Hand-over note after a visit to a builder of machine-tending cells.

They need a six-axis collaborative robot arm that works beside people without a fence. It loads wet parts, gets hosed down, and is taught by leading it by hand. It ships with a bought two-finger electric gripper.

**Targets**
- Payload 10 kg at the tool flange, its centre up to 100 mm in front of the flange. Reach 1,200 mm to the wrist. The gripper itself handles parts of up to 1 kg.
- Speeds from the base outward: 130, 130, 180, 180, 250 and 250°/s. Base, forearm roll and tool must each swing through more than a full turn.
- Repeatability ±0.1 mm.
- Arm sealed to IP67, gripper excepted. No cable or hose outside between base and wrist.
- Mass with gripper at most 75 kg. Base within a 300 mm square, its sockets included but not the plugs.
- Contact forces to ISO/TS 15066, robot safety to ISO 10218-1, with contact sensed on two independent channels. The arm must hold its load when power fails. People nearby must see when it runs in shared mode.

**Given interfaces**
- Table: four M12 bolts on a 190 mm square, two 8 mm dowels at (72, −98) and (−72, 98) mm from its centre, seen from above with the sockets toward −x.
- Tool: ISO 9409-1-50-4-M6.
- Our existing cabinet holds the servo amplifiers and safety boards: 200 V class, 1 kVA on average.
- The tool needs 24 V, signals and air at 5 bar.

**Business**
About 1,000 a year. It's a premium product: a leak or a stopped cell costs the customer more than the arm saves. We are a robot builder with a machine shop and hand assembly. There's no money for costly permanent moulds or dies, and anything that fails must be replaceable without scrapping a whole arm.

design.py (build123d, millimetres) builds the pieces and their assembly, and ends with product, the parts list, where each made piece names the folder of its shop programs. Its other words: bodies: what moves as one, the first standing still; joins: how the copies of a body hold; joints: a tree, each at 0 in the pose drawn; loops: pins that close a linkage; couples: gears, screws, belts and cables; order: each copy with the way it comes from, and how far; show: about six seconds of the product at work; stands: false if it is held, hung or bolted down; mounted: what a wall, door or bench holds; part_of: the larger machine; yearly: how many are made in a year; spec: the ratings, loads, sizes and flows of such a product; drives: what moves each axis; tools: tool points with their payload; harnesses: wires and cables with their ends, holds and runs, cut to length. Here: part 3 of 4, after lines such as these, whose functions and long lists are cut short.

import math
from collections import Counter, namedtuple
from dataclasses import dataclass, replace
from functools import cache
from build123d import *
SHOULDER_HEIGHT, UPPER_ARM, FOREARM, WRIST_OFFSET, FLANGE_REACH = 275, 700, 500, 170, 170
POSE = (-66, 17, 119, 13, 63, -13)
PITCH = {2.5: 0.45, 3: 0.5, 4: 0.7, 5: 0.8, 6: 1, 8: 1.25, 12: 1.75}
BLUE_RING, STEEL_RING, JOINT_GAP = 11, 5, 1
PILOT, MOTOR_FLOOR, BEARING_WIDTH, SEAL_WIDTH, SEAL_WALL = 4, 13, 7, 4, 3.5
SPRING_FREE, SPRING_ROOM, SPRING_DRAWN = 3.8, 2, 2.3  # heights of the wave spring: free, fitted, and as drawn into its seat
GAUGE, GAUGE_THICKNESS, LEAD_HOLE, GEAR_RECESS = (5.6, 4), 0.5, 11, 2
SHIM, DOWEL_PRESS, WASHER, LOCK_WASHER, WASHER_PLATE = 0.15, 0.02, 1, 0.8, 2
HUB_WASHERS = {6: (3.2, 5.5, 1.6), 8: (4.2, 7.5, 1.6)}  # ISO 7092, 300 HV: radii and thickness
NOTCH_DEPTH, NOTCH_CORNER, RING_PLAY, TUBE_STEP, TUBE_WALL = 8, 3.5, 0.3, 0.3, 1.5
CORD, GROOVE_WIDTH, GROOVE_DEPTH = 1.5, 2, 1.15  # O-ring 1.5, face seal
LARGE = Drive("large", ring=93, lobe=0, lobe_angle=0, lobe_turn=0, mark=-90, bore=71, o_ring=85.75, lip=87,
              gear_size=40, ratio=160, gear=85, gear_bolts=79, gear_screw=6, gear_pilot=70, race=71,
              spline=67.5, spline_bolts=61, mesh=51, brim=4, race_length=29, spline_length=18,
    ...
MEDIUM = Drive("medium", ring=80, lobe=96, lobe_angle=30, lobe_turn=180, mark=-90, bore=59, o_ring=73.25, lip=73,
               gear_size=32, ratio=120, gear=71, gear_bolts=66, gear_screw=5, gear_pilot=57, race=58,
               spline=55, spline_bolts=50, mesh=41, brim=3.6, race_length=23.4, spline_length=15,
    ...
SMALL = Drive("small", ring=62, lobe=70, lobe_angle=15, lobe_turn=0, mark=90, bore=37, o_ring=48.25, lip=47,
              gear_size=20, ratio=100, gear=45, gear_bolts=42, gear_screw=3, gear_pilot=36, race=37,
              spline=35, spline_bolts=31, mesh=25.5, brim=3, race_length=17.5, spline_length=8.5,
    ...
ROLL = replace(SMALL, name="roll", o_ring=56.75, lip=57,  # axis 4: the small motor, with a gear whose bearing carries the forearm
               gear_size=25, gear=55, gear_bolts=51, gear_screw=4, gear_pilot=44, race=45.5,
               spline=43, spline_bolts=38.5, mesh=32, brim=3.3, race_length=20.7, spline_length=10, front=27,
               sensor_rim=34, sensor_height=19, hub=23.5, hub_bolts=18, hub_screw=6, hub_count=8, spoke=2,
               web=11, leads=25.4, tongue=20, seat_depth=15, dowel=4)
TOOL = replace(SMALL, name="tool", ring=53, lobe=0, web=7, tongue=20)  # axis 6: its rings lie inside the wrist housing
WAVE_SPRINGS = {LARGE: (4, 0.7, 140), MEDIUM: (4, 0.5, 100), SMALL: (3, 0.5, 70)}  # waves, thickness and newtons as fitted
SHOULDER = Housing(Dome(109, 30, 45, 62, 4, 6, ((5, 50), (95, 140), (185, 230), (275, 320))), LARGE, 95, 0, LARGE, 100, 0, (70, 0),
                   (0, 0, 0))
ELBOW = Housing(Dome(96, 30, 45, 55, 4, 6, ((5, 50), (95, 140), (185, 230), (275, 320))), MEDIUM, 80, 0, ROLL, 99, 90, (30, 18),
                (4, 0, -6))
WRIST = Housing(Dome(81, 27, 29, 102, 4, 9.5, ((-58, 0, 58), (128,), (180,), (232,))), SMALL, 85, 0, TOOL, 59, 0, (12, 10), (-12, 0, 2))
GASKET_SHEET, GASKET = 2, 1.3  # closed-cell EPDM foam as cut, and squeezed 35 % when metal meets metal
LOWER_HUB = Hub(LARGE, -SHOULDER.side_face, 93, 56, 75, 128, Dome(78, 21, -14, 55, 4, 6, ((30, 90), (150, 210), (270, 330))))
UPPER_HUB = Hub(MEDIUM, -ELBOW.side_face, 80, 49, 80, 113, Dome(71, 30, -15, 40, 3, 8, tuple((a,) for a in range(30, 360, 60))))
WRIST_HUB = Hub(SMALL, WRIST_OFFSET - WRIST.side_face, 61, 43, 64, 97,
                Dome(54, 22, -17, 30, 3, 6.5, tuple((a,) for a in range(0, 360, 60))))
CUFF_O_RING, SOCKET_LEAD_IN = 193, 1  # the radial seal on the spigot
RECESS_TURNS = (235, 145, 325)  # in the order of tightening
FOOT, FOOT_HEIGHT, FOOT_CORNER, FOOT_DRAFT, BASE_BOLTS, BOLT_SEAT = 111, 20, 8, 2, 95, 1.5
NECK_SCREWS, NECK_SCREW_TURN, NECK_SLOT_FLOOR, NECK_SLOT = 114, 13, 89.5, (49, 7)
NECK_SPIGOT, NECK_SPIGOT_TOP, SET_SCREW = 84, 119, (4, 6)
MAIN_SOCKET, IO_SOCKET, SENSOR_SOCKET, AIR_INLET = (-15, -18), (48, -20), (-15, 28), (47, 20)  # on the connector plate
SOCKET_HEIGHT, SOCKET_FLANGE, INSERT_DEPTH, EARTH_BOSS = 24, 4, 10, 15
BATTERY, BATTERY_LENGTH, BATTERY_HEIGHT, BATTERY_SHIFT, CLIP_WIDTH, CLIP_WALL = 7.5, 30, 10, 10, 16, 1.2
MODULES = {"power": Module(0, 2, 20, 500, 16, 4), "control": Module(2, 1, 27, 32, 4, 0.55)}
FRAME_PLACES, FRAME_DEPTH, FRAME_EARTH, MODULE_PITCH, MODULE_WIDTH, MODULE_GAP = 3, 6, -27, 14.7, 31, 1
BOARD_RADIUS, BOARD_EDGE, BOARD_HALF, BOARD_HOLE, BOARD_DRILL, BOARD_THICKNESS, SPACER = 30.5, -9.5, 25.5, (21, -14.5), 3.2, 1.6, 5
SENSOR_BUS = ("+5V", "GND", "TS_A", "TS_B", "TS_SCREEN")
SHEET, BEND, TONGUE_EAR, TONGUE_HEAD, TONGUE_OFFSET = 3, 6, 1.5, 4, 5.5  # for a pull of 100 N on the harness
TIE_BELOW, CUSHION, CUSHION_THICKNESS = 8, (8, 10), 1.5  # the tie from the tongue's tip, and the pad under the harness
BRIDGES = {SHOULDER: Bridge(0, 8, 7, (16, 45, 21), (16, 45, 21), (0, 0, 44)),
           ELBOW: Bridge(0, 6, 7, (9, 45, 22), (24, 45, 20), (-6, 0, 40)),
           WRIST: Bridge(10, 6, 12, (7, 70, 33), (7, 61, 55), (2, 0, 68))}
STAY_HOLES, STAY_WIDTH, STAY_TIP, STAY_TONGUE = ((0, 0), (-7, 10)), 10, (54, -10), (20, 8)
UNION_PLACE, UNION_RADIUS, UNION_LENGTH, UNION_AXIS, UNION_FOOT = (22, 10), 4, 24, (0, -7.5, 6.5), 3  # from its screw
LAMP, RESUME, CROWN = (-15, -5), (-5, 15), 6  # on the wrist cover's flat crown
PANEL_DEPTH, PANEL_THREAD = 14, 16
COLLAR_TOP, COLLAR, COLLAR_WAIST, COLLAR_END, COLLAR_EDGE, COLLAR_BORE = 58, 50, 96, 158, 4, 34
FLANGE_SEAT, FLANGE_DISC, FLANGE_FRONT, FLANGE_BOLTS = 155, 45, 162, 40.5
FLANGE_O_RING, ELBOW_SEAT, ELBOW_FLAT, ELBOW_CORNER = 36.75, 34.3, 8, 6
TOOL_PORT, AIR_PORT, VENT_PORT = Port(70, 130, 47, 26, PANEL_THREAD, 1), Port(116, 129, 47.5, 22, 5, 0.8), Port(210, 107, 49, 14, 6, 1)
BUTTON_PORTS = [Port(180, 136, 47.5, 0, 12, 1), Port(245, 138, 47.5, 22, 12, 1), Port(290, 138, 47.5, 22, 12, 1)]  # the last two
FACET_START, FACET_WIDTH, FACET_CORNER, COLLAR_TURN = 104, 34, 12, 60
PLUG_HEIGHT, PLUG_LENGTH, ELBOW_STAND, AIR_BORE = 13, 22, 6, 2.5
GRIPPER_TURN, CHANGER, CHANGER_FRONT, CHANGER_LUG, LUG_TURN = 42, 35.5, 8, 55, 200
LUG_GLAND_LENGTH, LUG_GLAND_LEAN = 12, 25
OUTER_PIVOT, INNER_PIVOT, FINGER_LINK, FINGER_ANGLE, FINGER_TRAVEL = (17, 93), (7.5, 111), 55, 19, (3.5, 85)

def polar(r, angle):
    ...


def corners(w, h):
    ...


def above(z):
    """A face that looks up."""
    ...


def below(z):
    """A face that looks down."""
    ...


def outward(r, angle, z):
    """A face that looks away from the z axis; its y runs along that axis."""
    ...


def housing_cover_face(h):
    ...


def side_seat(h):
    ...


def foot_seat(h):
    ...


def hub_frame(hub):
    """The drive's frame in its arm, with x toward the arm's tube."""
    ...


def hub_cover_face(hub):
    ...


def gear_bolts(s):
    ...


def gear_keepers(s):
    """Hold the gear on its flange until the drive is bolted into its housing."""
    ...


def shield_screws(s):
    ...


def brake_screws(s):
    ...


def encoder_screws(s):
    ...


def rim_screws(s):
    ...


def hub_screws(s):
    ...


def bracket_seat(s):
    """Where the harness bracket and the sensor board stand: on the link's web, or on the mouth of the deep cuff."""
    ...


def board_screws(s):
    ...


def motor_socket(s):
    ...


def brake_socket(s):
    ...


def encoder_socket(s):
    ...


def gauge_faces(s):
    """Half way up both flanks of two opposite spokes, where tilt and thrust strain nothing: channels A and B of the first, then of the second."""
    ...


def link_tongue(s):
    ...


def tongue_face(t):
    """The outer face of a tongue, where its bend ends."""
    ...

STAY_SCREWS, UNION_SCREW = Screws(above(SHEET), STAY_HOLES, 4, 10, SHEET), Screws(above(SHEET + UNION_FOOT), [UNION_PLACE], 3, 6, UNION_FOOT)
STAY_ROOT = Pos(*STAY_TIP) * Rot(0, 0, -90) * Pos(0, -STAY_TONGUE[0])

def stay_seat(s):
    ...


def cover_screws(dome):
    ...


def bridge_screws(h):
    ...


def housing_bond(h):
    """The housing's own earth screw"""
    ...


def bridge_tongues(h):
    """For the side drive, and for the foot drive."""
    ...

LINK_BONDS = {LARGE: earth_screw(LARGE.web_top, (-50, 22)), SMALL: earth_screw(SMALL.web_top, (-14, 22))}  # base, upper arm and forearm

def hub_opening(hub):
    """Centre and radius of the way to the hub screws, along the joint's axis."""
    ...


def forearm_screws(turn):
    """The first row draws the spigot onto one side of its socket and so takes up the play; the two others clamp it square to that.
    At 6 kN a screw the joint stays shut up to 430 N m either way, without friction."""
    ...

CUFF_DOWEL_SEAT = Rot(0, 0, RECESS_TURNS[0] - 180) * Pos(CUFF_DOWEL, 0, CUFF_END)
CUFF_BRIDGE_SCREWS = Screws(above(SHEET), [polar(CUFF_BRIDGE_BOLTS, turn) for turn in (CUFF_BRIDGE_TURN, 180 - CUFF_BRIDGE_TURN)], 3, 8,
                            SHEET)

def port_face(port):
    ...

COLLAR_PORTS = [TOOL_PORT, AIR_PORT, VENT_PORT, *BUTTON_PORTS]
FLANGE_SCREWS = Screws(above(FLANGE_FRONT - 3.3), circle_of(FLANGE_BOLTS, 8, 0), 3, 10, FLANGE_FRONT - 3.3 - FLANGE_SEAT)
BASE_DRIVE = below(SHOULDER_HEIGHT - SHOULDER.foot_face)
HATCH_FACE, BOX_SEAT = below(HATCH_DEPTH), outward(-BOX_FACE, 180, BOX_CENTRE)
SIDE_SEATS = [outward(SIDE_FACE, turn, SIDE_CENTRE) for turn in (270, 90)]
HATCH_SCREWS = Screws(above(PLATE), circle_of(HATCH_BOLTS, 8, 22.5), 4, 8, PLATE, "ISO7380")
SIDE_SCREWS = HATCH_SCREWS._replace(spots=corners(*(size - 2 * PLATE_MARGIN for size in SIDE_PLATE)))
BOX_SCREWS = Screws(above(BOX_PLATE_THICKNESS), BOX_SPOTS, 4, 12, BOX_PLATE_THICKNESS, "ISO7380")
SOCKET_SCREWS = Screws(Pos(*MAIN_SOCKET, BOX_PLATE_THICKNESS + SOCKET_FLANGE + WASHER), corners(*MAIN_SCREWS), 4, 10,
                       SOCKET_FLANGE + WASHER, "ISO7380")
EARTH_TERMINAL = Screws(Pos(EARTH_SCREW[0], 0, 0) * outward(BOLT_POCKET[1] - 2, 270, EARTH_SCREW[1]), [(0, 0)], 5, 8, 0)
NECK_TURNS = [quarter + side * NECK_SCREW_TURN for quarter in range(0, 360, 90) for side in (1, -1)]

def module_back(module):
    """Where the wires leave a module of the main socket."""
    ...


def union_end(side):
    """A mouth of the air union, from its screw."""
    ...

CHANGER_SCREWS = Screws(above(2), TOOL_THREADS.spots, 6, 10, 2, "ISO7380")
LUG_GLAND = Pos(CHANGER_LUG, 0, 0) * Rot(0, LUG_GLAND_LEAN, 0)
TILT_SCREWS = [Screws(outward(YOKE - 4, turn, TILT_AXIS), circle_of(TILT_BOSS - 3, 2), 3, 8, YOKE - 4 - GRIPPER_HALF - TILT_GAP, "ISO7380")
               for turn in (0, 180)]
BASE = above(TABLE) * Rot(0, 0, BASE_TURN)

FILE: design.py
LINK1 = BASE * above(SHOULDER_HEIGHT) * Rot(0, 0, POSE[0] + 90)
LINK2 = LINK1 * Rot(POSE[1], 0, 0)
LINK3 = LINK2 * Pos(0, 0, UPPER_ARM) * Rot(POSE[2], 0, 0)
LINK4 = LINK3 * Rot(0, 0, POSE[3])
LINK5 = LINK4 * Pos(WRIST_OFFSET, 0, FOREARM) * Rot(POSE[4], 0, 0)
LINK6 = LINK5 * Rot(0, 0, POSE[5])
HOUSINGS = {SHOULDER: LINK1, ELBOW: LINK3 * below(0), WRIST: LINK5 * below(0)}
HUBS = {LOWER_HUB: LINK2, UPPER_HUB: LINK2, WRIST_HUB: LINK4}
DRIVES = [(LARGE, HOUSINGS[SHOULDER] * foot_seat(SHOULDER)), (LARGE, HOUSINGS[SHOULDER] * side_seat(SHOULDER)),
          (MEDIUM, HOUSINGS[ELBOW] * side_seat(ELBOW)), (ROLL, HOUSINGS[ELBOW] * foot_seat(ELBOW)),
          (SMALL, HOUSINGS[WRIST] * side_seat(WRIST)), (TOOL, HOUSINGS[WRIST] * foot_seat(WRIST))]


def point(frame, x=0, y=0, z=0):
    return [round(v, 4) for v in (frame * Pos(x, y, z)).position]


def way(frame, x=0, y=0, z=1):
    return [round(v, 7) for v in ((frame * Pos(x, y, z)).position - frame.position).normalized()]


def move(frame, x=0, y=0, z=0):
    return [round(v, 5) for v in (frame * Pos(x, y, z)).position - frame.position]


# Where each copy stands, what it moves with, and when it goes in

LINKS = ["base", "shoulder", "upper arm", "elbow", "forearm", "wrist", "collar"]
AXES = ["S", "L", "U", "R", "B", "T"]
CARRIERS = ["shoulder", "shoulder", "elbow", "elbow", "wrist", "wrist"]
DRIVEN = ["base", "upper arm", "upper arm", "forearm", "forearm", "collar"]
WEBS = ["Base-1", "Upper arm-1", "Upper arm-1", "Cuff-1", "Forearm-1", "Collar-1"]

OUTPUTS = [BASE * BASE_DRIVE, LINK2 * hub_frame(LOWER_HUB), LINK2 * hub_frame(UPPER_HUB), LINK4 * above(ELBOW.foot_face),
           LINK4 * hub_frame(WRIST_HUB), LINK6 * above(WRIST.foot_face) * Rot(0, 0, COLLAR_TURN)]
GRIPPER = LINK6 * above(FLANGE_REACH)
SENSOR_SIDE = {LARGE: LARGE, MEDIUM: MEDIUM, ROLL: ROLL, SMALL: SMALL, TOOL: SMALL}  # the sizes whose pieces a drive shares
MOTOR_SIDE = {**SENSOR_SIDE, ROLL: SMALL}
DOWELS = {s.dowel: s for s in (LARGE, MEDIUM, SMALL)}

PLACES, SCREW_KINDS, JOINS, ORDER = {}, {}, [], []
BODIES = {link: [] for link in LINKS}
PARTS = [{} for _ in AXES]  # the copies of each drive, by what they are


def place(name, body, *frames):
    names = [f"{name}-{len(PLACES.get(name, ())) + k + 1}" for k in range(len(frames))]
    PLACES.setdefault(name, []).extend(frames)
    BODIES.setdefault(body, []).extend(names)
    return names


def step(steps, names, frame, travel):
    """These copies come in along the frame's z; from below, if travel is negative."""
    steps.append({"put": names, "from": way(frame, z=travel), "travel": abs(travel)})
    return names[0]


def put(steps, name, body, frame, travel):
    return step(steps, place(name, body, frame), frame, travel)


def screw_in(steps, screws, body, frame):
    kind = {"ISO4762": "Cap screw", "ISO7380": "Button screw"}[screws.standard]
    name, face = f"{kind} M{screws.d}x{screws.length}", frame * screws.face
    SCREW_KINDS[name] = (screws.standard, screws.d, screws.length)
    return step(steps, place(name, body, *(face * Pos(*spot) for spot in screws.spots)), face, screws.length + 5)


def seal_screws(steps, screws, body, frame):
    """Screws whose holes go right through have a bonded seal under the head."""
    face = frame * screws.face
    step(steps, place(f"Bonded seal M{screws.d}", body, *(face * Pos(*spot, -WASHER) for spot in screws.spots)), face, 15)
    screw_in(steps, screws, body, frame)


def put_group(steps, name, group, frame, travel):
    steps.append({"group": name, "steps": group})
    step(steps, ["@" + name], frame, travel)


def padded(name, body, frame, tips):
    """A bracket, bridge or stay, with a pad stuck on behind the tip of each tongue."""
    group = [{"put": place(name, body, frame)}]
    bracket = group[0]["put"][0]
    for tip in tips:
        JOINS.append([put(group, "Tongue pad", body, frame * tip * Pos(0, -CUSHION[1] / 2 - 1), 5), bracket, "glue"])
    return bracket, group


def put_bracket(steps, name, body, frame, travel, tongues):
    bracket, group = padded(name, body, frame, [tongue_face(t) * Pos(0, t.length) * Rot(0, 180, 0) for t in tongues])
    put_group(steps, f"padded {bracket.lower()}", group, frame, travel)
    return bracket


def put_stay(steps, k, hub):
    """It goes in through the cover's opening, with its cable tie as a loose loop, and slides into the tube."""
    seat, body, part = OUTPUTS[k] * stay_seat(hub.drive), DRIVEN[k], PARTS[k]
    part["stay"], group = padded("Harness stay", body, seat, [STAY_ROOT * Pos(0, STAY_TONGUE[0], SHEET)])
    part["union"] = put(group, "Air union", body, seat * Pos(*UNION_PLACE, SHEET), 15)
    screw_in(group, UNION_SCREW, body, seat)
    middle = (stay_seat(hub.drive) * Pos((STAY_TIP[0] + STAY_HOLES[1][0] - STAY_WIDTH / 2) / 2, -2)).position
    steps += [{"group": f"{AXES[k]} stay", "steps": group},
              {"put": [f"@{AXES[k]} stay"], "path": [move(seat, z=2), move(seat, hub_opening(hub)[0] - middle.X, -middle.Y), move(seat, z=80)]}]
    screw_in(steps, STAY_SCREWS, body, seat)


def build_drive(k):
    """Motor, brake, encoder, gear and torque sensor of one axis, built on the bench."""
    (s, fixed), out, part, steps, rotor, sensor = DRIVES[k], OUTPUTS[k], PARTS[k], [], [], []
    carrier, fast, slow = CARRIERS[k], f"{AXES[k]} rotor", DRIVEN[k]

    def named(what, body, frame=fixed, size=SENSOR_SIDE[s], key=None):
        part[key or what] = place(f"{size.name.capitalize()} {what}", body, frame)[0]
        return part[key or what]

    def motor_part(what, body, frame=fixed, key=None):
        return named(what, body, frame, MOTOR_SIDE[s], key)

    def bearing(key, z):
        return [motor_part("bearing inner", fast, fixed * above(z), key + " inner"),
                motor_part("bearing outer", carrier, fixed * above(z), key + " outer")]

    steps.append({"put": [named("drive flange", carrier, size=s)]})
    step(steps, [motor_part("motor seal", carrier, fixed * above(MOTOR_FLOOR))], fixed, -45)
    step(steps, [motor_part("stator", carrier)], fixed, -45)
    step(steps, bearing("front", s.front), fixed, 15)
    step(steps, [motor_part("snap ring", carrier, fixed * above(s.front_top))], fixed, 10)
    rotor.append({"put": [named("rotor shaft", fast)]})
    step(rotor, [motor_part("rotor", fast)], fixed, -75)
    step(rotor, bearing("rear", s.barrel_end - BEARING_WIDTH), fixed, -50)
    put_group(steps, f"{AXES[k]} shaft", rotor, fixed, -110)  # a tube backs the front bearing's inner ring
    step(steps, [motor_part("preload spring", carrier, fixed * above(s.barrel_end - BEARING_WIDTH))], fixed, -45)
    step(steps, [motor_part("end shield", carrier)], fixed, -50)
    screw_in(steps, shield_screws(s), carrier, fixed)
    step(steps, [named("O-ring", carrier, fixed * above(BLUE_RING - GROOVE_DEPTH / 2))], fixed, 70)
    step(steps, [named("seal ring", carrier, fixed * above(BLUE_RING), size=s)], fixed, 70)
    # An anvil backs the shaft's bare rear end as the wave generator is pressed on, and its bare front end as the brake's hub is.
    # The circular spline takes its cover flat on the press's table, and is meshed afterwards. So no force passes through a bearing.
    step(steps, [named("flexspline", carrier), named("wave generator", fast), named("roller bearing outer", carrier),
                 named("roller bearing inner", slow, out)], fixed, 70)
    screw_in(steps, gear_keepers(s), carrier, fixed)
    step(steps, [motor_part("brake", carrier), motor_part("brake disc", fast)], fixed, -35)
    screw_in(steps, brake_screws(s), carrier, fixed)
    step(steps, [motor_part("encoder", carrier), motor_part("encoder ring", fast)], fixed, -15)
    screw_in(steps, encoder_screws(s), carrier, fixed)
    step(steps, [named("O-ring", carrier, fixed * above(GROOVE_DEPTH / 2))], fixed, -70)
    step(steps, [named("dowel", carrier, fixed * Pos(s.gear_bolts, 0, -s.dowel - 1), DOWELS[s.dowel], "flange dowel")], fixed, -30)
    cover = [{"put": [named("gear cover", slow, out)]}]
    step(cover, [motor_part("gear seal", slow, out * below(s.shaft_top))], out, 10)
    spline = [{"put": [named("circular spline", slow, out)]}]
    put_group(spline, f"{AXES[k]} gear cover", cover, out, 10)
    put_group(steps, f"{AXES[k]} circular spline", spline, out, 30)
    sensor.append({"put": [named("torque sensor", slow, out)]})
    part["gauges"] = place("Strain gauge", slow, *(out * face for face in gauge_faces(s)))
    step(sensor, part["gauges"], out, 15)
    step(sensor, [named("guide tube", slow, out)], out, -35)
    step(sensor, [named("dowel", slow, out * Pos(0, s.hub_bolts, s.web_seat - s.dowel - 1), DOWELS[s.dowel], "hub dowel")], out, 15)
    put_group(steps, f"{AXES[k]} sensor", sensor, out, 140)
    screw_in(steps, rim_screws(s), slow, out)
    step(steps, [named("friction shim", slow, out)], out, 20)
    JOINS.extend([part[a], part[b], how] for a, b, how in (
        ("motor seal", "drive flange", "press"), ("stator", "drive flange", "glue"), ("flange dowel", "drive flange", "press"),
        ("snap ring", "drive flange", "snap"), ("rotor", "rotor shaft", "glue"), ("front inner", "rotor shaft", "press"),
        ("rear inner", "rotor shaft", "press"), ("brake disc", "rotor shaft", "press"), ("encoder ring", "rotor shaft", "glue"),
        ("wave generator", "rotor shaft", "press"), ("gear seal", "gear cover", "press"), ("gear cover", "circular spline", "press"),
        ("guide tube", "torque sensor", "snap"), ("hub dowel", "torque sensor", "press")))
    JOINS.extend([gauge, part["torque sensor"], "glue"] for gauge in part["gauges"])
    return steps


def build_housing(h, body):
    """A housing with its two drives."""
    frame, name = HOUSINGS[h], body.capitalize()
    steps = [{"put": place(f"{name} housing", body, frame)}]
    for k in (k for k, carrier in enumerate(CARRIERS) if carrier == body):
        s, seat = DRIVES[k]
        put_group(steps, f"{AXES[k]} drive", build_drive(k), seat, 90)
        screw_in(steps, gear_bolts(s), body, seat)
    put_bracket(steps, f"{name} bridge", body, frame * housing_cover_face(h), 20, bridge_tongues(h))
    screw_in(steps, bridge_screws(h), body, frame * housing_cover_face(h))
    return steps


def fit_seal(steps, k, link):
    size = SENSOR_SIDE[DRIVES[k][0]].name.capitalize()
    JOINS.append([put(steps, f"{size} joint seal", DRIVEN[k], OUTPUTS[k], -15), link, "press"])


def sealed_link(name, frame, *axes):
    """A link with the lip seals of its joints, and the harness stays of its hubs."""
    steps = [{"put": place(name, DRIVEN[axes[0]], frame)}]
    for k in axes:
        fit_seal(steps, k, f"{name}-1")
        for hub in (hub for hub in HUBS if hub.drive is DRIVES[k][0]):
            put_stay(steps, k, hub)
    return steps


def bolt_link(steps, k):
    """Bolts a link to its torque sensor, then fits the harness bracket and the sensor board."""
    s, out, body = DRIVES[k][0], OUTPUTS[k], DRIVEN[k]
    PARTS[k]["mating"] = steps[-1]["put"][0]
    screws, seat, reach = hub_screws(s), out * above(bracket_seat(s)), 80 if k else 100
    if screws.d in HUB_WASHERS:
        step(steps, place(f"Washer M{screws.d}", body, *(out * Pos(*spot, s.web_top) for spot in screws.spots)), out, 120 if s is ROLL else reach)
    else:
        put(steps, "Washer plate", body, seat, reach)
    screw_in(steps, screws, body, out)
    PARTS[k]["bracket"] = put_bracket(steps, "Cuff bridge" if s is ROLL else f"{s.name.capitalize()} harness bracket", body, seat, reach,
                                      [link_tongue(s)])
    if s is ROLL:
        screw_in(steps, CUFF_BRIDGE_SCREWS, body, seat)
    step(steps, place("Spacer", body, *(seat * Pos(*spot, SHEET) for spot in board_screws(s).spots)), out, reach)
    PARTS[k]["board"] = put(steps, "Sensor board", body, seat * Pos(0, -s.board_shift, SHEET + SPACER), reach)
    PARTS[k]["board screw"] = screw_in(steps, board_screws(s), body, out)


def close(steps, name, body, face, screws, kind="cover", fittings=None):
    """Gasket, cover and screws. fittings adds what the cover carries, before it goes on."""
    seat = face * above(GASKET * (kind == "cover"))
    put(steps, f"{name} gasket", body, seat * above(-GASKET), 60)
    if fittings:
        group = [{"put": place(f"{name} {kind}", body, seat)}]
        fittings(group, seat)
        put_group(steps, f"{name.lower()} {kind}", group, face, 60)
    else:
        put(steps, f"{name} {kind}", body, seat, 60)
    screw_in(steps, screws, body, face)


def connector_fittings(steps, face):
    front = face * BOX_SCREWS.face
    put(steps, "Main socket", "base", front * Pos(*MAIN_SOCKET), 20)
    seal_screws(steps, SOCKET_SCREWS, "base", face)
    put(steps, "Signal socket", "base", front * Pos(*IO_SOCKET), 20)
    put(steps, "Sensor socket", "base", front * Pos(*SENSOR_SOCKET), 20)
    put(steps, "Air inlet", "base", front * Pos(*AIR_INLET), 20)


def battery_fitting(steps, face):
    seat = face * Pos(-BATTERY_SHIFT, 0) * below(0)
    clip = put(steps, "Battery clip", "base", seat, 20)
    pack = step(steps, place("Battery", "base", seat * Pos(-BATTERY_LENGTH / 2, 0, BATTERY_HEIGHT) * Rot(0, 90, 0)), seat, 20)
    JOINS.extend([[clip, "Side plate-1", "glue"], [pack, clip, "snap"]])


def wrist_fittings(steps, face):
    put(steps, "Lamp", "wrist", face * Pos(*LAMP, WRIST.dome.height), 20)
    put(steps, "Lamp nut", "wrist", face * Pos(*LAMP) * below(WRIST.dome.height - CROWN), 100)
    put(steps, "Push button", "wrist", face * Pos(*RESUME, WRIST.dome.height), 20)


def finger_frames(side):
    """Outer link, inner link and tip of the finger on that side."""
    frame = GRIPPER * Rot(0, 0, GRIPPER_TURN + 90 - 90 * side)
    outer, inner = (frame * Pos(x, 0, z) * Rot(0, FINGER_ANGLE, 0) for x, z in (OUTER_PIVOT, INNER_PIVOT))
    return outer, inner, outer * above(FINGER_LINK) * Rot(0, -FINGER_ANGLE, 0)


AIR_ELBOW = LINK6 * outward(ELBOW_SEAT, AIR_PORT.turn, AIR_PORT.z) * Rot(0, 180, 0)
TOOL_PLUG = LINK6 * port_face(TOOL_PORT) * above(2)
FINGERS = {"right": 1, "left": -1}
BONDS = {"base": (LINK_BONDS[LARGE], OUTPUTS[0]), "upper arm": (LINK_BONDS[LARGE], OUTPUTS[1]), "forearm": (LINK_BONDS[SMALL], OUTPUTS[4]),
         **{body: (housing_bond(h), HOUSINGS[h] * housing_cover_face(h)) for h, body in zip(HOUSINGS, CARRIERS[::2])}}
EARTH_SCREWS = {}


def build_robot():
    foot = [{"put": place("Base", "base", BASE)}]
    put(foot, "Base neck", "base", BASE, 20)
    for turn in NECK_TURNS:
        put(foot, "Set screw", "base", BASE * outward(NECK_SPIGOT + SET_SCREW[1], turn, NECK_SCREWS), 15)
    fit_seal(foot, 0, "Base neck-1")
    put_group(foot, "shoulder", build_housing(SHOULDER, "shoulder"), BASE, 100)
    bolt_link(foot, 0)
    screw_in(foot, EARTH_TERMINAL, "base", BASE)
    put_group(foot, "upper arm", sealed_link("Upper arm", LINK2, 1, 2), OUTPUTS[1], 100)
    bolt_link(foot, 1)
    put_group(foot, "elbow", build_housing(ELBOW, "elbow"), OUTPUTS[2], -90)
    bolt_link(foot, 2)
    put_group(foot, "cuff", sealed_link("Cuff", LINK4, 3), LINK4, 70)
    bolt_link(foot, 3)
    put(foot, "Cuff O-ring", "forearm", LINK4 * above(CUFF_O_RING), 120)
    JOINS.append([put(foot, "Medium dowel", "forearm", LINK4 * CUFF_DOWEL_SEAT * above(-MEDIUM.dowel - 1), 15), "Cuff-1", "press"])
    put_group(foot, "forearm", sealed_link("Forearm", LINK4, 4), LINK4, 125)
    for turn in RECESS_TURNS:
        seal_screws(foot, forearm_screws(turn), "forearm", LINK4)
    put_group(foot, "wrist", build_housing(WRIST, "wrist"), OUTPUTS[4], -70)
    bolt_link(foot, 4)
    put_group(foot, "collar", sealed_link("Collar", LINK6, 5), LINK6, 70)
    bolt_link(foot, 5)
    foot.append({"put": place("Air elbow", "collar", AIR_ELBOW), "path": [move(AIR_ELBOW, z=6), move(LINK6, z=45)]})
    for name, port in zip(("Tool socket", "Air outlet", "Vent", *["Push button"] * len(BUTTON_PORTS)), COLLAR_PORTS):
        put(foot, name, "collar", LINK6 * port_face(port), 20)
    close(foot, "Connector", "base", BASE * BOX_SEAT, BOX_SCREWS, "plate", connector_fittings)
    for body, (screws, frame) in BONDS.items():
        put(foot, "Serrated washer M4", body, frame * screws.face * Pos(*screws.spots[0], -LOCK_WASHER), 15)
        EARTH_SCREWS[body] = screw_in(foot, screws, body, frame)
    put(foot, "Flange O-ring", "collar", LINK6 * above(FLANGE_SEAT - GROOVE_DEPTH / 2), 15)
    put(foot, "Tool flange", "collar", LINK6, 20)
    screw_in(foot, FLANGE_SCREWS, "collar", LINK6)
    for h, body in ((WRIST, "wrist"), (ELBOW, "elbow"), (SHOULDER, "shoulder")):
        close(foot, body.capitalize(), body, HOUSINGS[h] * housing_cover_face(h), cover_screws(h.dome),
              fittings=wrist_fittings if h is WRIST else None)
    for hub, name, body in ((WRIST_HUB, "Forearm", "forearm"), (UPPER_HUB, "Upper hub", "upper arm"),
                            (LOWER_HUB, "Lower hub", "upper arm")):
        close(foot, name, body, HUBS[hub] * hub_cover_face(hub), cover_screws(hub.dome))
    for seat, fittings in zip(SIDE_SEATS, (battery_fitting, None)):
        close(foot, "Side", "base", BASE * seat, SIDE_SCREWS, "plate", fittings)
    close(foot, "Bottom", "base", BASE * HATCH_FACE, HATCH_SCREWS, "plate")
    ORDER.extend(foot)
    for name, z in (("Washer M12", 0), ("Anchor bolt", 2.5)):
        for spot in corners(2 * BASE_BOLTS, 2 * BASE_BOLTS):
            ORDER.append({"put": place(name, "base", BASE * Pos(*spot, FOOT_HEIGHT - BOLT_SEAT + z)),
                          "path": [move(BASE, z=45), move(BASE, y=2 * spot[1])]})
    front = BASE * BOX_SEAT * BOX_SCREWS.face
    seam = front * Pos(*MAIN_SOCKET, SOCKET_HEIGHT)
    put(ORDER, "Main plug", "base", seam, 20)
    for frame in (seam, seam * Rot(0, 0, 180)):
        lever = step(ORDER, place("Locking lever", "base", frame), frame * Rot(0, 90, 0), 35)
        JOINS.extend([lever, half, "clamp"] for half in ("Main socket-1", "Main plug-1"))
    put(ORDER, "Signal plug", "base", front * Pos(*IO_SOCKET, 4), 20)
    put(ORDER, "Sensor plug", "base", front * Pos(*SENSOR_SOCKET, 4), 20)
    put(ORDER, "Quick changer", "collar", GRIPPER, 20)
    screw_in(ORDER, CHANGER_SCREWS, "collar", GRIPPER)
    mount = GRIPPER * Rot(0, 0, GRIPPER_TURN)
    hand = place("Gripper yoke", "collar", mount) + place("Gripper body", "collar", mount)
    for name, side in FINGERS.items():
        outer, inner, tip = finger_frames(side)
        for piece, body, frame in ((f"{name} link", "outer link", outer), ("inner link", "inner link", inner), ("guard", "inner link", inner),
                                   ("fingertip", "fingertip", tip), ("pad", "fingertip", tip)):
            hand += place(f"Gripper {piece}", f"{name} {body}", frame)
    step(ORDER, hand, GRIPPER, 20)
    for screws in TILT_SCREWS:
        screw_in(ORDER, screws, "collar", mount)
    put(ORDER, "Tool plug", "collar", TOOL_PLUG, 15)
    JOINS.extend([["Base neck-1", "Base-1", "glue"],  # flange sealant round the spigot; the set screws do the holding
                  ["Gripper yoke-1", "Quick changer-1", "snap"]])  # the changer's hook and sprung latch


build_robot()


# The controller, in a cabinet of its own, holds the fused supplies, the drivers and the stop circuit.
# The main socket's power module (500 V) carries nothing but the phases, which the amplifiers switch from a bus of 340 V, 400 in braking:
#   18: 200 V, three phases from one servo amplifier a motor: S and L 6.1 A (18 peak), U 3.1 A (9 peak), R, B and T 1.6 A (4.5 peak)
# Its control module has a metal shell, which the screen round the robot cable's signal cores earths. Its contacts bring:
#    7: 24 V from one output a brake, 0.5 A at most, and their return; the stop button cuts amplifiers and brake supply, and the brakes close
#   11: 5 V, 0.9 A for the encoders, and a screened RS-485 pair for the two of each housing; their turn counters live on the base's battery
#    6: 24 V for lamp and buttons, the lamp's output and the four buttons' inputs
# The frame's earth contact bonds the six castings and the motors, within 0.06 ohm, by two wires side by side with a splice in each housing.
# Through the sensor socket: 5 V, 0.3 A and the screened RS-485 bus from the force limiting board to the six sensor boards in turn.
# Through the signal socket: 24 V, 1.5 A, a screened RS-485 pair and four signals for the tool socket, and so for the gripper's own driver.
# Shoulder, elbow and wrist have a harness each; these meet in latching plug pairs behind the covers of the upper hub and of the forearm,
# with a tie on each side. Along the upper arm the harness is stretched in a slit conduit between two stays, clear of the wall.
# In the joints the fine-stranded wires lie loose and greased in an open braid, along the axis from tie to tie: 590 to 1060 degrees a metre.

THROUGH_JOINT = (281, 279, 275, 356, 248, 215)  # free lengths
DRIVE_LEADS = ((88, 72, 56), (84, 68, 52), (70, 58, 44), (112, 98, 82), (84, 82, 80), (74, 64, 50))  # motor, brake, encoder
BRIDGE_LOOPS = (70, 70, 62, 70, 68, 60)
BASE_LOOP = (100, 135)  # lets the connector plate come 150 off the base
BASE_LEADS, BATTERY_LEADS = {"power": 68, "control": 62, "frame earth": 84, "signal": 80, "sensor": 90}, (55, 130)
BOARD_LEAD = (80, 80, 100, 100, 100, 58)
TO_STAY, STAY_TO_FORK, UNION_TO_FORK, CONDUIT, FOREARM_HOSE = (130, 136), 31, 46, 465, 148
PAIR_LEADS = (((50, 55, 50), (55, 70, 65)), ((38, 40, 38), (40, 58, 54)))  # from the stay to each plug pair, and on to the link's tie
GAUGE_LEAD = {LARGE: (28.5, 140), MEDIUM: (20.5, 125), ROLL: (18, 90), SMALL: (24, 115), TOOL: (16, 76)}  # from the gauge, and to the board
GAUGE_CABLE, PAIR_CABLE, ALONG_CUFF, ROUND_COLLAR = 1.2, 1.5, 98, 56
EARTH_LEADS = {"base": 130, "shoulder": 95, "upper arm": 100, "elbow": 75, "forearm": 85, "wrist": 95}
MOTOR_WIRE = {LARGE: ("AWG18", 6.1), MEDIUM: ("AWG22", 3.1), SMALL: ("AWG24", 1.6)}
BUNDLE = [CUSHION_THICKNESS + radius for radius in (5.8, 5, 4.5, 4, 4, 3)]  # from the tongue to the middle of the harness, in each joint
TONGUE_SIDE = {axis: 1 if axis in "LUB" else -1 for axis in AXES}  # of the housing's bridge
PLUG_PAIRS = ({"motors": "Micro-Fit 2x7", "feedback": "JST PA 2x10", "hand": "JST PA 2x8"},
              {"motors": "Micro-Fit 2x4", "feedback": "JST PA 2x7", "hand": "JST PA 2x8"})
PAIR_PLACES = (OUTPUTS[2] * Pos(42, -2, 120) * Rot(0, -35, 0), OUTPUTS[4] * Pos(32, -2, 98) * Rot(0, -50, 0))  # z points onward
HOSE_OFF_AXIS = 9  # in the wide bores it keeps close to the harness
HOSE = ("PU hose 3x2", 3)
HOSE_LENGTHS = {"S": 550, "L": 550, "U": 505, "B": 363, "T": 400}  # free for each joint's twist: under 600 degrees a metre
# What goes from splice to splice: net, plug, colour, then size and amps on the way to shoulder, elbow and wrist
TRUNK = (*[("PE", "motors", "green-yellow", ("AWG18", 0), ("AWG20", 0), ("AWG20", 0))] * 2,
         ("BRAKE_0V", "feedback", "grey", ("AWG22", 2.2), ("AWG24", 1.2), ("AWG26", 0.5)),
         ("ENC_5V", "feedback", "red", ("AWG20", 0.9), ("AWG22", 0.6), ("AWG24", 0.3)),
         ("ENC_0V", "feedback", "black", ("AWG20", 0.9), ("AWG22", 0.6), ("AWG24", 0.3)),
         ("BAT", "feedback", "violet", *[("AWG28", 0.01)] * 3))
SPLICED = {net: pin for pin, net in enumerate(("PE", "ENC_0V", "BAT", "ENC_5V", "BRAKE_0V", "A", "B", "SCREEN", "PANEL_24V"), 1)}
DATA, MAIN_CONTACTS = ("A", "B", "SCREEN"), sum(module.poles for module in MODULES.values()) + 1
LOOMS = [{"name": name, "after": after, "ends": {}, "holds": {}, "runs": [], "wires": [], "cables": []}
         for name, after in (("Shoulder harness", PARTS[2]["board screw"]), ("Elbow harness", PARTS[3]["board screw"]),
                             ("Wrist harness", PARTS[5]["board screw"]))]
PINS_USED = Counter()


def end(on, by, frame, **more):
    return {"on": on, "by": by, "at": point(frame), "out": way(frame), "row": way(frame, 0, 1, 0), **more}


def loose_plug(body, by, frame, mate):
    """Half of an inline pair; its contacts click into the housing once they are through the joint."""
    return {"body": body, "by": by, "at": point(frame), "out": way(frame), "row": way(frame, 0, 1, 0), "mates": mate, "fitted_in_place": True}


def hold(frame, **more):
    return {"at": point(frame), "along": way(frame), **more}


def run(m, *via, **more):
    LOOMS[m]["runs"].append({"via": list(via), **more})


def next_pins(m, name, count=1):
    """The next free contacts of a plug, as (harness, end, pins...)."""
    PINS_USED[m, name] += count
    return m, name, *range(PINS_USED[m, name] - count + 1, PINS_USED[m, name] + 1)


def legs(first, last, plug):
    """A connection, cut at each plug pair on its way. first and last: (harness, end, pins...)."""
    for m in range(first[0], last[0]):
        out = next_pins(m, f"{plug} onward", len(first) - 2)
        yield LOOMS[m], first[1:], out[1:]
        first = (m + 1, plug, *out[2:])
    yield LOOMS[last[0]], first[1:], last[1:]


def wire(net, first, last, size, colour, amps=0.01, plug=None):
    for loom, *ends in legs(first, last, plug):
        loom["wires"].append([net, *(f"{name}.{pin}" for name, pin in ends), f"{size} {colour} PTFE flex 600 V", amps])


def pair(bus, first, last, plug=None):
    """A data pair; the drain wire of its spiral screen has a contact of its own in every plug."""
    for loom, (a, *pins), (b, *other_pins) in legs(first, last, plug):
        cores = [[f"{bus}_{net}", str(p), str(q), colour, 0.01] for net, p, q, colour in zip(DATA, pins, other_pins, ("blue", "white", "grey"))]
        loom["cables"].append({"kind": "screened twisted pair with drain wire, 3x0.08, thin-wall PTFE torsion robot cable", "d": PAIR_CABLE,
                               "from": a, "to": b, "cores": cores})


def spliced(m, *nets, name="splice"):
    return m, name, *(SPLICED[net] for net in nets)


def housing_tongue(k):
    """The tip of the tongue that holds this axis's harness in its housing: z along it, y toward the harness."""
    h = list(HOUSINGS)[k // 2]
    t = bridge_tongues(h)[TONGUE_SIDE[AXES[k]] < 0]
    return HOUSINGS[h] * housing_cover_face(h) * tongue_face(t) * Pos(0, t.length) * Rot(-90, 0, 0)


def housing_tie(k):
    return housing_tongue(k) * Pos(0, BUNDLE[k], -TIE_BELOW)


def stay_tie(k, bundle):
    """z points into the arm's tube."""
    return OUTPUTS[k] * stay_seat(DRIVES[k][0]) * Pos(*STAY_TIP, SHEET + bundle) * Rot(0, 90, 0) * above(-TIE_BELOW)


def union_mouth(k, side, **more):
    """Toward the arm's tube, or with side -1 toward the joint."""
    return end(PARTS[k]["union"], "fitting", OUTPUTS[k] * stay_seat(DRIVES[k][0]) * Pos(*UNION_PLACE, SHEET) * union_end(side), **more)


def wire_axis(k):
    """The way through one joint, and the wires of its drive and sensor board."""
    (s, fixed), out, part, axis, m = DRIVES[k], OUTPUTS[k], PARTS[k], AXES[k], k // 2
    ends, holds, tie, other = LOOMS[m]["ends"], LOOMS[m]["holds"], bracket_seat(s) + s.tongue - TIE_BELOW, k - 1 if k % 2 else k + 1
    holds[f"{axis} link"] = hold(out * Pos(0, BUNDLE[k] - TONGUE_OFFSET, tie), tie=part["bracket"])
    holds[f"{axis} housing"] = hold(housing_tie(k), tie=f"{CARRIERS[k].capitalize()} bridge-1")
    run(m, f"{axis} link", THROUGH_JOINT[k], point(out, z=s.web_top - 5), point(fixed, z=s.back), f"{axis} housing", cover="braid")
    ends[f"{axis} board"] = {"board": part["board"], "ref": "J1"}
    rise = 16 if s.board_shift else 28 if s is SMALL else 0.38 * BOARD_LEAD[k]
    loop = ((0, 2, rise / 2), (0, -(s.board_shift + 17) / 2, rise), (0, -s.board_shift - 18, 0.6 * rise))
    run(m, f"{axis} link", BOARD_LEAD[k], *(point(out, x, y, tie + z) for x, y, z in loop), f"{axis} board")
    ends[f"{axis} motor"] = end(part["stator"], s.plug, fixed * motor_socket(s))
    ends[f"{axis} brake"] = end(part["brake"], "JST GH 2", fixed * brake_socket(s))
    ends[f"{axis} encoder"] = end(part["encoder"], "JST GH 6", fixed * encoder_socket(s))
    for what, socket, length in zip(("motor", "brake", "encoder"), (motor_socket, brake_socket, encoder_socket), DRIVE_LEADS[k]):
        run(m, f"{AXES[other]} housing", length, point(housing_tie(other), 0, 3, -14),
            point(fixed * socket(s), z=20 if what == "motor" else 12), f"{axis} {what}")
    gauge, amps = MOTOR_WIRE[MOTOR_SIDE[s]]
    coil = 0.5 if s is LARGE else 0.4
    for pin, (net, colour) in enumerate((("U", "red"), ("V", "white"), ("W", "black")), 1):
        wire(f"{axis}_{net}", next_pins(0, "power"), (m, f"{axis} motor", pin), gauge, colour, amps, "motors")
    wire("PE", spliced(m, "PE"), (m, f"{axis} motor", 4), gauge, "green-yellow", 0)
    wire(f"{axis}_BRAKE", next_pins(0, "control"), (m, f"{axis} brake", 1), "AWG26", "orange", coil, "feedback")
    wire("BRAKE_0V", spliced(m, "BRAKE_0V"), (m, f"{axis} brake", 2), "AWG26", "grey", coil)
    for pin, (net, colour) in enumerate((("ENC_5V", "red"), ("ENC_0V", "black"), ("BAT", "violet")), 1):
        wire(net, spliced(m, net), (m, f"{axis} encoder", pin), "AWG28", colour, 0.01 if net == "BAT" else 0.15)
    pair(f"ENC{m + 1}", spliced(m, *DATA), (m, f"{axis} encoder", 4, 5, 6))
    source, first = (((k - 1) // 2, f"{AXES[k - 1]} board"), len(SENSOR_BUS)) if k else ((0, "sensor"), 0)
    for pin, colour in enumerate(("red", "black"), 1):
        wire(SENSOR_BUS[pin - 1], (*source, first + pin), (m, f"{axis} board", pin), "AWG26", colour, 0.05 * (len(AXES) - k), "feedback")
    pair("TS", (*source, first + 3, first + 4, first + 5), (m, f"{axis} board", 3, 4, 5), "feedback")


def wire_base():
    front, ends = BASE * BOX_SEAT * BOX_SCREWS.face, LOOMS[0]["ends"]
    for name, module in MODULES.items():
        ends[name] = end("Connector plate-1", f"heavy-duty {module.poles}", front * Pos(*MAIN_SOCKET) * module_back(module),
                         drawn="Main socket-1", amps=module.amps, mm2=module.mm2, fitted_in_place=True)
    ends["frame earth"] = end("Main socket-1", "ferrule", front * Pos(*MAIN_SOCKET) * Pos(FRAME_EARTH, 0) * below(-FRAME_DEPTH))
    ends["signal"] = end("Signal socket-1", "DF11 2x5", front * Pos(*IO_SOCKET) * below(-8))
    ends["sensor"] = end("Sensor socket-1", "DF11 2x3", front * Pos(*SENSOR_SOCKET) * below(-8))
    ends["battery"] = end("Battery-1", "JST PH 2", PLACES["Battery"][0] * above(BATTERY_LENGTH))
    ends["base splice"] = {"by": "splice", **hold(BASE * Pos(18, -64, 42) * Rot(0, -90, 0))}
    LOOMS[0]["holds"]["base fork"] = hold(BASE * Pos(46, -32, 25) * Rot(90, 0, 0))
    LOOMS[0]["holds"]["plate fork"] = hold(BASE * Pos(-55, -3, 27) * Rot(0, 0, -20) * Rot(0, 95, 0))
    run(0, "S link", BASE_LOOP[0], point(BASE, 18, 2, 19), point(BASE, 40, -8, 21), "base fork")
    run(0, "base fork", BASE_LOOP[1], point(BASE, 22, -56, 26), point(BASE, -6, -42, 27), point(BASE, -30, -17, 27), "plate fork",
        cover="braid")
    run(0, "base splice", BATTERY_LEADS[0], "base fork")
    for name, length in BASE_LEADS.items():
        run(0, name, length, "plate fork")
    run(0, "base splice", BATTERY_LEADS[1], *(point(BASE, *p, 40) for p in ((-14, -68), (-10, -86), (26, -92))), "battery", cover="twisted")
    for pin, (net, colour) in enumerate((("BAT", "violet"), ("ENC_0V", "black")), 1):
        wire(net, (0, "battery", pin), spliced(0, net, name="base splice"), "AWG26", colour)
    wire("ENC_0V", next_pins(0, "control"), spliced(0, "ENC_0V", name="base splice"), "AWG20", "black", 0.9)
    wire("PE", (0, "frame earth", 1), spliced(0, "PE", name="base splice"), "AWG16", "green-yellow", 0)

def wire_housing(m, h):
    """The loop over a housing's bridge, with the splices that feed its two drives."""
    top = HOUSINGS[h] * housing_cover_face(h) * Pos(*BRIDGES[h].splice)
    LOOMS[m]["ends"]["splice"] = {"by": "splice", "body": CARRIERS[2 * m], **hold(top * Rot(0, 0, 15) * Rot(0, 90, 0))}
    for k in (2 * m, 2 * m + 1):
        run(m, f"{AXES[k]} housing", BRIDGE_LOOPS[k], point(housing_tie(k), 0, -4, 18), point(top, TONGUE_SIDE[AXES[k]] * 20, 0, -2), "splice")
    for net, plug, colour, *sizes in TRUNK:
        source = spliced(m - 1, net) if m else spliced(0, net, name="base splice") if net in ("PE", "ENC_0V", "BAT") else next_pins(0, "control")
        wire(net, source, spliced(m, net), sizes[m][0], colour, sizes[m][1], plug)
    pair(f"ENC{m + 1}", next_pins(0, "control", len(DATA)), spliced(m, *DATA), "feedback")


def wire_earth():
    """Each casting has a wire of its own from the nearest splice."""
    for body, m, start, out, *points in (("base", 0, "base fork", (1, 1), (-10, 52, 22), (28, 58, 38)), ("shoulder", 0, "S housing", (1, -3), (-48, -12, 22)),
                                         ("upper arm", 0, "L link", (0, -1), (-44, -12, 22), (-18, -4, 40)),
                                         ("elbow", 1, "R housing", (1, -3), (-44, -12, 20)),
                                         ("forearm", 2, "B link", (-3, -2), (-33, 6, 16), (-14, 2, 42)),
                                         ("wrist", 2, "T housing", (0, -1), (-44, -14, 22), (-32, -14, 52))):
        (screws, frame), name = BONDS[body], f"{body} earth"
        seat = frame * screws.face * above(-screws.clamp)
        LOOMS[m]["ends"][name] = {"on": EARTH_SCREWS[body], "by": "ring M4", "at": point(seat, *screws.spots[0]), "out": way(seat, *out, 0),
                                  "row": way(seat)}
        run(m, start, EARTH_LEADS[body], *(point(seat, *p) for p in reversed(points)), name)
        wire("PE", spliced(m, "PE", name="base splice" if body == "base" else "splice"), (m, name, 1), "AWG20" if m else "AWG18",
             "green-yellow", 0)


def wire_pairs(m, *spots):
    """Harness m ends behind its last stay, in the plug pairs where the next harness begins."""
    k, onward = 2 * m + 2, LOOMS[m + 1]
    for (name, by), spot, first, second in zip(PLUG_PAIRS[m].items(), spots, *PAIR_LEADS[m]):
        seat = PAIR_PLACES[m] * Pos(*spot)
        LOOMS[m]["ends"][f"{name} onward"] = loose_plug(DRIVEN[k], by, seat * Rot(0, 180, 0), f"{onward['name']}.{name}")
        onward["ends"][name] = loose_plug(DRIVEN[k], by, seat, f"{LOOMS[m]['name']}.{name} onward")
        run(m, f"{AXES[k]} stay", first, f"{name} onward")
        run(m + 1, name, second, f"{AXES[k]} link")


def wire_arms():
    ends, holds = LOOMS[0]["ends"], LOOMS[0]["holds"]
    for m, k in ((0, 1), (0, 2), (1, 4)):
        LOOMS[m]["holds"][f"{AXES[k]} stay"] = hold(stay_tie(k, BUNDLE[2 * m + 1]), tie=PARTS[k]["stay"], after=PARTS[2 * m + 2]["board screw"])
    for k in (1, 2):  # the hose between the upper arm's two unions shares the conduit
        ends[f"{AXES[k]} union"] = union_mouth(k, 1)
        holds[f"{AXES[k]} fork"] = hold(stay_tie(k, BUNDLE[1]) * Pos(3 - 2 * k, 0, 30), body="upper arm")
        run(0, f"{AXES[k]} stay", STAY_TO_FORK, f"{AXES[k]} fork", cover="braid")
        run(0, f"{AXES[k]} union", UNION_TO_FORK, f"{AXES[k]} fork")
    LOOMS[0]["cables"].append({"kind": HOSE[0], "d": HOSE[1], "from": "L union", "to": "U union"})
    run(0, "L link", TO_STAY[0], point(OUTPUTS[1], 22, 0, 152), point(OUTPUTS[1], 60, 0, 124), "L stay", cover="braid")
    run(0, "L fork", CONDUIT, "U fork", cover="conduit 12")
    run(1, "R link", TO_STAY[1], "B stay", cover="braid")
    wire_pairs(0, (-6, -4), (4, -12), (4, 11))
    wire_pairs(1, (-5, -4), (4, -10), (4, 9))


def beside_harness(k):
    """The hose's way from a link through its joint to the housing's tongue; in a hub it begins with a loop."""
    s, out, h, side = DRIVES[k][0], OUTPUTS[k], list(HOUSINGS)[k // 2], TONGUE_SIDE[AXES[k]]
    off, seat = min(s.tube - TUBE_WALL - 2, HOSE_OFF_AXIS), bracket_seat(s)
    loop = [(x, y, seat + z) for x, y, z in ((0, 25, 14), (-24, 28, 28), (-37, 13, 38), (-24, 0, 32), (-9, 0, 14))] * ("union" in PARTS[k])
    return [*(point(out, *p) for p in loop or [(off, 0, seat + s.tongue - TIE_BELOW)]), point(out, -off if loop else off, 0, s.web_seat),
            point(Pos(move(HOUSINGS[h], y=side * off)) * out, z=s.back)]


def over_bridge(m):
    """The edges of a housing's two tongues, and the hose's arch from one to the other."""
    h = list(HOUSINGS)[m]
    b = BRIDGES[h]
    edges = [housing_tongue(k) * Pos(-b.width / 2 - TONGUE_EAR - HOSE[1] / 2 - 0.2, -SHEET / 2, -2 * TIE_BELOW) for k in (2 * m, 2 * m + 1)]
    return edges, [point(edges[0], 0, -3, 30), point(HOUSINGS[h] * housing_cover_face(h) * Pos(*b.splice), z=8), point(edges[1], 0, -3, 30)]


def air_line(m, first, last, start=(), finish=()):
    """Through the two joints of a housing. It lies outside the harness's ties, and has one tie of its own on the edge of a tongue."""
    k, name, (edges, arch) = 2 * m, CARRIERS[2 * m].capitalize(), over_bridge(m)
    return single_cable(f"{name} air line", *HOSE, first, last, HOSE_LENGTHS[AXES[k]], *start, *beside_harness(k), "bridge",
                        HOSE_LENGTHS[AXES[k + 1]], *arch, point(edges[1], -3), *beside_harness(k + 1)[::-1], *finish,
                        after=LOOMS[m]["after"], holds={"bridge": hold(edges[0], tie=f"{name} bridge-1")})


def air_lines():
    inlet = end("Air inlet-1", "fitting", BASE * BOX_SEAT * BOX_SCREWS.face * Pos(*AIR_INLET) * below(-10))
    outlet = end("Air elbow-1", "fitting", AIR_ELBOW * above(ELBOW_STAND) * Rot(-90, 0, 0) * above(6))
    slack = [point(BASE, *p) for p in ((-70, -48, 56), (0, -66, 44), (60, -34, 34), (38, -4, 24))]
    return [air_line(0, inlet, union_mouth(1, -1), start=slack),
            air_line(2, union_mouth(4, -1), outlet, finish=[point(LINK6, *polar(14, AIR_PORT.turn), FLANGE_SEAT - 4)])]


def elbow_hose():
    """It lies loose in axis 3. Through the long, narrow bore of axis 4 it runs inside the harness's braid and twists with it."""
    ends, (edges, arch) = LOOMS[1]["ends"], over_bridge(1)
    ends["U union"], ends["B union"] = union_mouth(2, -1), union_mouth(4, 1, after=PARTS[4]["board screw"])
    run(1, "U union", HOSE_LENGTHS["U"], *beside_harness(2), point(edges[0], -3), *arch, "R housing")
    run(1, "R link", FOREARM_HOSE, "B union")
    LOOMS[1]["cables"].append({"kind": HOSE[0], "d": HOSE[1], "from": "U union", "to": "B union"})


def wire_wrist():
    crown, ends = HOUSINGS[WRIST] * housing_cover_face(WRIST) * above(GASKET + WRIST.dome.height), LOOMS[2]["ends"]
    ends["lamp"] = end("Lamp-1", "JST GH 2", crown * Pos(*LAMP) * below(-PANEL_DEPTH), keyed="label")
    ends["resume"] = end("Push button-4", "JST GH 2", crown * Pos(*RESUME) * below(-PANEL_DEPTH), keyed="label")
    for name, side in (("lamp", -1), ("resume", 1)):
        run(2, "B housing", 120, point(crown, 22, side * 22, -50), point(crown, -8, side * 32, -50), name, cover="twisted")
    buttons = ("move", "teach", "tool key")
    for k, (name, port) in enumerate(zip(buttons, BUTTON_PORTS), 1):
        ends[name] = end(f"Push button-{k}", "JST GH 2", LINK6 * port_face(port) * below(-PANEL_DEPTH), keyed="label")
        run(2, "T link", 55, point(LINK6, *polar(12, port.turn), FLANGE_SEAT - 7), name)
    wire("PANEL_24V", next_pins(0, "control"), spliced(2, "PANEL_24V"), "AWG26", "yellow", 0.1, "hand")
    for name in ("lamp", "resume", *buttons):
        wire("PANEL_24V", spliced(2, "PANEL_24V"), (2, name, 1), "AWG28", "yellow", 0.03)
        wire(name.upper().replace(" ", "_"), next_pins(0, "control"), (2, name, 2), "AWG26", "pink", 0.03, "hand")
    ends["tool"] = end("Tool socket-1", "DF11 2x5", LINK6 * port_face(TOOL_PORT) * below(-PANEL_DEPTH) * Rot(0, 0, 90), fitted_in_place=True)
    run(2, "T link", 60, point(LINK6, *polar(12, TOOL_PORT.turn + 10), FLANGE_SEAT - 7), "tool")
    pair("TOOL", (0, "signal", 1, 2, 9), (2, "tool", 1, 2, 9), "hand")  # contact 9 is the socket's shell
    for pin, (net, colour) in enumerate((("IN1", "green"), ("IN2", "yellow"), ("24V", "grey"), ("OUT1", "pink"), ("OUT2", "blue"), ("0V", "red")), 3):
        wire(f"TOOL_{net}", (0, "signal", pin), (2, "tool", pin), *(("AWG24", colour, 1.5) if "V" in net else ("AWG28", colour)), plug="hand")


def gauge_lead(k, n):
    """The screened leads of the two gauges on one spoke. They are threaded through the link's web while its skirt is still 50 clear
    of the sensor, held in the hole by a dab of silicone, and led in a loop to the far side of the sensor board.
    Torque strains both spokes alike, so the second has supply and ground swapped: its middle falls as that of the first rises."""
    s, out, part, side = DRIVES[k][0], OUTPUTS[k], PARTS[k], 1 - 2 * n
    ends, cables = {"board": {"board": part["board"], "ref": f"J{n + 2}", "keyed": "label", "after": part["board screw"]}}, []
    for j, channel in enumerate("AB"):
        tab = out * gauge_faces(s)[2 * n + j] * Pos(0, GAUGE[1] / 2, GAUGE_THICKNESS) * Rot(-75, 0, 0) * Rot(0, 0, 90)
        ends[channel] = end(part["gauges"][2 * n + j], "lead", tab, pitch=0.9)
        nets = zip((*(f"+3V3_{channel}", f"{channel}_{'PN'[n]}", "GND")[::side], "GND"), ("red", ("green", "white")[j], "black", "grey"))
        cables.append({"kind": "screened PTFE gauge cable with drain wire, 4x0.03", "d": GAUGE_CABLE, "from": channel, "to": "board",
                       "cores": [[net, str(pin), str(4 * j + pin), colour, 0.002] for pin, (net, colour) in enumerate(nets, 1)]})
    wall = s.leads + (LEAD_HOLE / 2 - GAUGE_CABLE) * (1 if s is ROLL else -1)
    dab = {"by": "glue", "on": WEBS[k], "after": part["mating"]}
    holds, via = {"web": hold(out * Pos(side * wall, 0, s.web_top + 5 * (s is TOOL)), **({"body": "collar"} if s is TOOL else dab))}, ["web"]
    if s is ROLL:  # a second dab keeps them on the cuff's wall, clear of the twisting harness
        holds["mouth"] = hold(out * Pos(side * wall, 0, s.web_top - 1 + ALONG_CUFF), **dab)
        via, loop = ["web", ALONG_CUFF, "mouth"], [(24, 4, 22), (4, 8, 36)]
    elif s is TOOL:  # the web is thin, so the dab is on the collar's wall
        holds["wall"] = hold(out * Pos(0, COLLAR_BORE - GAUGE_CABLE, s.web_top + 22 + 2 * side) * Rot(0, -90 * side, 0), **dab)
        via, loop = ["web", ROUND_COLLAR, "wall"], [(-20, 14, 26)]
    elif s.board_shift:
        loop = [(wall, -8, 35), (wall / 3, -s.board_shift - 6, 52)]
    else:
        loop = [(0.7 * wall, 13, 18), (0, 21, 20), (-17, 9, 22)]
    points = [point(out, side * x, y, bracket_seat(s) + z) for x, y, z in (*loop, (-16, -s.board_shift - 12, 27))]
    return {"name": f"{AXES[k]} gauges {n + 1}", "after": part["friction shim"], "ends": ends, "cables": cables, "holds": holds,
            "runs": [*([channel, GAUGE_LEAD[s][0], "web"] for channel in "AB"), [*via, GAUGE_LEAD[s][1], *points, "board"]]}


def single_cable(name, kind, d, first, last, length, *points, **more):
    return {"name": name, **more, "ends": {"a": first, "b": last}, "runs": [["a", length, *points, "b"]],
            "cables": [{"kind": kind, "d": d, "from": "a", "to": "b"}]}


def base_cable(name, kind, d, by, socket, plug, height, reach, length):
    """Leaves its plug and falls behind the table, on its way to the controller."""
    start = PLACES[plug][0] * above(height)
    drop = start.position.Z - 0.6 * d
    last = start * Pos(0, -drop, reach) * Rot(2 * math.degrees(math.atan2(min(drop, reach), reach)) + 180, 0, 0)
    return single_cable(name, kind, d, end(socket, by, start, drawn=f"{plug}-1"), {"by": "open", "at": point(last), "out": way(last)}, length)


for k in range(len(AXES)):
    wire_axis(k)
wire_base()
for m, h in enumerate(HOUSINGS):
    wire_housing(m, h)
wire_earth()
wire_arms()
elbow_hose()
wire_wrist()
LUG_OUTLET = GRIPPER * Rot(0, 0, LUG_TURN) * LUG_GLAND * above(LUG_GLAND_LENGTH)
HARNESSES = [
    *LOOMS,
    *air_lines(),
    *(gauge_lead(k, n) for k in range(len(AXES)) for n in (0, 1)),
    single_cable("Gripper cable", "8x0.14 black PUR cable", 4.5,
                 end("Tool socket-1", "M8 8", TOOL_PLUG * above(PLUG_HEIGHT) * Rot(-90, 0, 0) * above(PLUG_LENGTH), drawn="Tool plug-1"),
                 end("Quick changer-1", "mould", LUG_OUTLET), 215,
                 *(point(GRIPPER, *polar(r, turn), z) for r, turn, z in ((56, 88, 38), (50, 140, 64), (64, 188, 42)))),
    base_cable("Robot cable", "black hybrid robot cable, 600 V, signal cores screened", 20, f"heavy-duty {MAIN_CONTACTS}", "Main socket-1",
               "Main plug", 66, 78, 94),
    base_cable("Signal cable", "8x0.25 black PUR cable", 6, "M12 8", "Signal socket-1", "Signal plug", 42, 55, 82),
    base_cable("Sensor cable", "4x0.34 screened black PUR cable", 9, "M12 4", "Sensor socket-1", "Sensor plug", 42, 120, 165)]


# What is made and what is bought

WHITE, BLUE = "#f2f3f4 paint", "#17509e anodised aluminium"
MAIN_INSERTS = ("Han-Modular hinged frame with earth, EEE crimp module of {power.poles} poles {power.volts} V {power.amps} A, "
                "shielded crimp module of {control.poles} poles {control.volts} V {control.amps} A").format(**MODULES)
GRIPPER_UNIT = "OnRobot RG2 gripper, servo motor with gearbox, 24 V 0.6 A"
# Motor: watts, N m, grams of stator and rotor; brake: N m, watts, grams; ball bearing and its grams
MOTOR_DATA = {LARGE: ((1350, 4.3, 940, 265), (6.5, 12, 520), ("6809-2RS 45x58x7", 40)),
              MEDIUM: ((660, 2.1, 465, 130), (3.2, 9, 380), ("6807-2RS 35x47x7", 29)),
              SMALL: ((230, 0.73, 125, 47), (1, 6, 160), ("6805-ZZ 25x37x7", 22))}
# Grams of the gear's five parts; rated and peak N m at the joint. Rated: the motor's torque, less the drag of its seals and bearings
# (0.45, 0.25 and 0.12 N m), through the gear at an efficiency of 0.77. Peak: within the gear's limit for starting and stopping
GEAR_DATA = {LARGE: ((330, 750, 800, 1450, 1600), (470, 840)), MEDIUM: ((190, 400, 460, 900, 880), (170, 450)),
             ROLL: ((105, 120, 175, 440, 470), (47, 107)), SMALL: ((70, 60, 110, 270, 280), (47, 107))}


def made(material, finish, *names):
    return {name: {"folder": name.lower().replace(" ", "_"), "material": material, "finish": finish} for name in names}


def bought(what, finish, material, grams, **more):
    return {"bought": what, "finish": finish, "material": material, "grams": round(grams, 1), **more}


def tapped(screws):
    holes = screws.threads()
    return [{"male": False, "d": holes.d, "pitch": PITCH[holes.d], "from": point(holes.face, *spot),
             "to": point(holes.face, *spot, -holes.depth)} for spot in holes.spots]


def thread(d, z0, z1, pitch=1, male=True):
    return {"male": male, "d": d, "pitch": pitch, "from": [0, 0, z0], "to": [0, 0, z1]}


def screw_piece(standard, d, length):
    grade, finish = ("12.9 zinc flake", "zinc steel") if standard == "ISO4762" else ("A2", "stainless steel")
    return {"bought": f"{standard} M{d}x{length} {grade}", "finish": finish}


def motor_pieces(s):
    size, ((watts, torque, stator, rotor), (holding, coil, brake), (bearing, balls)) = s.name.capitalize(), MOTOR_DATA[s]
    motor = f"frameless AC servo motor {2 * s.stator:g} x {s.stator_length}, 200 V {watts} W {torque} Nm at 3000 rpm"
    holder = f"spring-applied brake {holding} Nm, 24 V {coil} W"
    encoder = f"absolute multiturn encoder, 20 bit, bore {2 * s.shaft_end}, 5 V, addressed on an RS-485 bus"
    bearing = f"ball bearing {bearing}"
    seal = lambda r, seat: bought(f"FKM shaft seal {2 * r:g}x{2 * seat:g}x{SEAL_WIDTH}", "#5a3a28 rubber", "rubber FKM", r / 7)
    pieces = {
        "stator": bought(motor, "copper", "electrical steel M270-35A", stator), "rotor": bought(motor, "nickel", "steel", rotor),
        "brake": bought(holder, "blackened steel", "steel", 0.85 * brake, threads=tapped(encoder_screws(s))),
        "brake disc": bought(holder, "steel", "steel", 0.15 * brake),
        "encoder": bought(encoder, "black plastic", "PBT-GF30", s.encoder), "encoder ring": bought(encoder, "steel", "steel", s.shaft_end),
        "bearing inner": bought(bearing, "steel", "steel", 0.35 * balls), "bearing outer": bought(bearing, "steel", "steel", 0.65 * balls),
        "preload spring": bought(f"wave spring for ball bearings of {2 * s.bearing:g} mm, free height {SPRING_FREE}, "
                                 f"{WAVE_SPRINGS[s][2]} N at {SPRING_ROOM}", "blackened steel", "spring steel",
                                 s.bearing * WAVE_SPRINGS[s][1] / 9, flexible=True),
        "snap ring": bought(f"circlip for bores, plain, SB {2 * s.bearing:g}, selected from 1.4 to 1.75 thick in steps of 0.05",
                            "blackened steel", "spring steel", s.bearing / 6, flexible=True),
        "motor seal": seal(s.shoulder, s.shoulder + SEAL_WALL), "gear seal": seal(s.shaft_end, s.gear_seal),
        "dowel": {"bought": f"ISO2338 {s.dowel}x{2 * s.dowel + 2}"}}
    return {**made("aluminium 6061-T6", "aluminium", f"{size} end shield"),
            **made("structural steel S355", "zinc steel", f"{size} harness bracket"),
            **{f"{size} {what}": piece for what, piece in pieces.items()}}
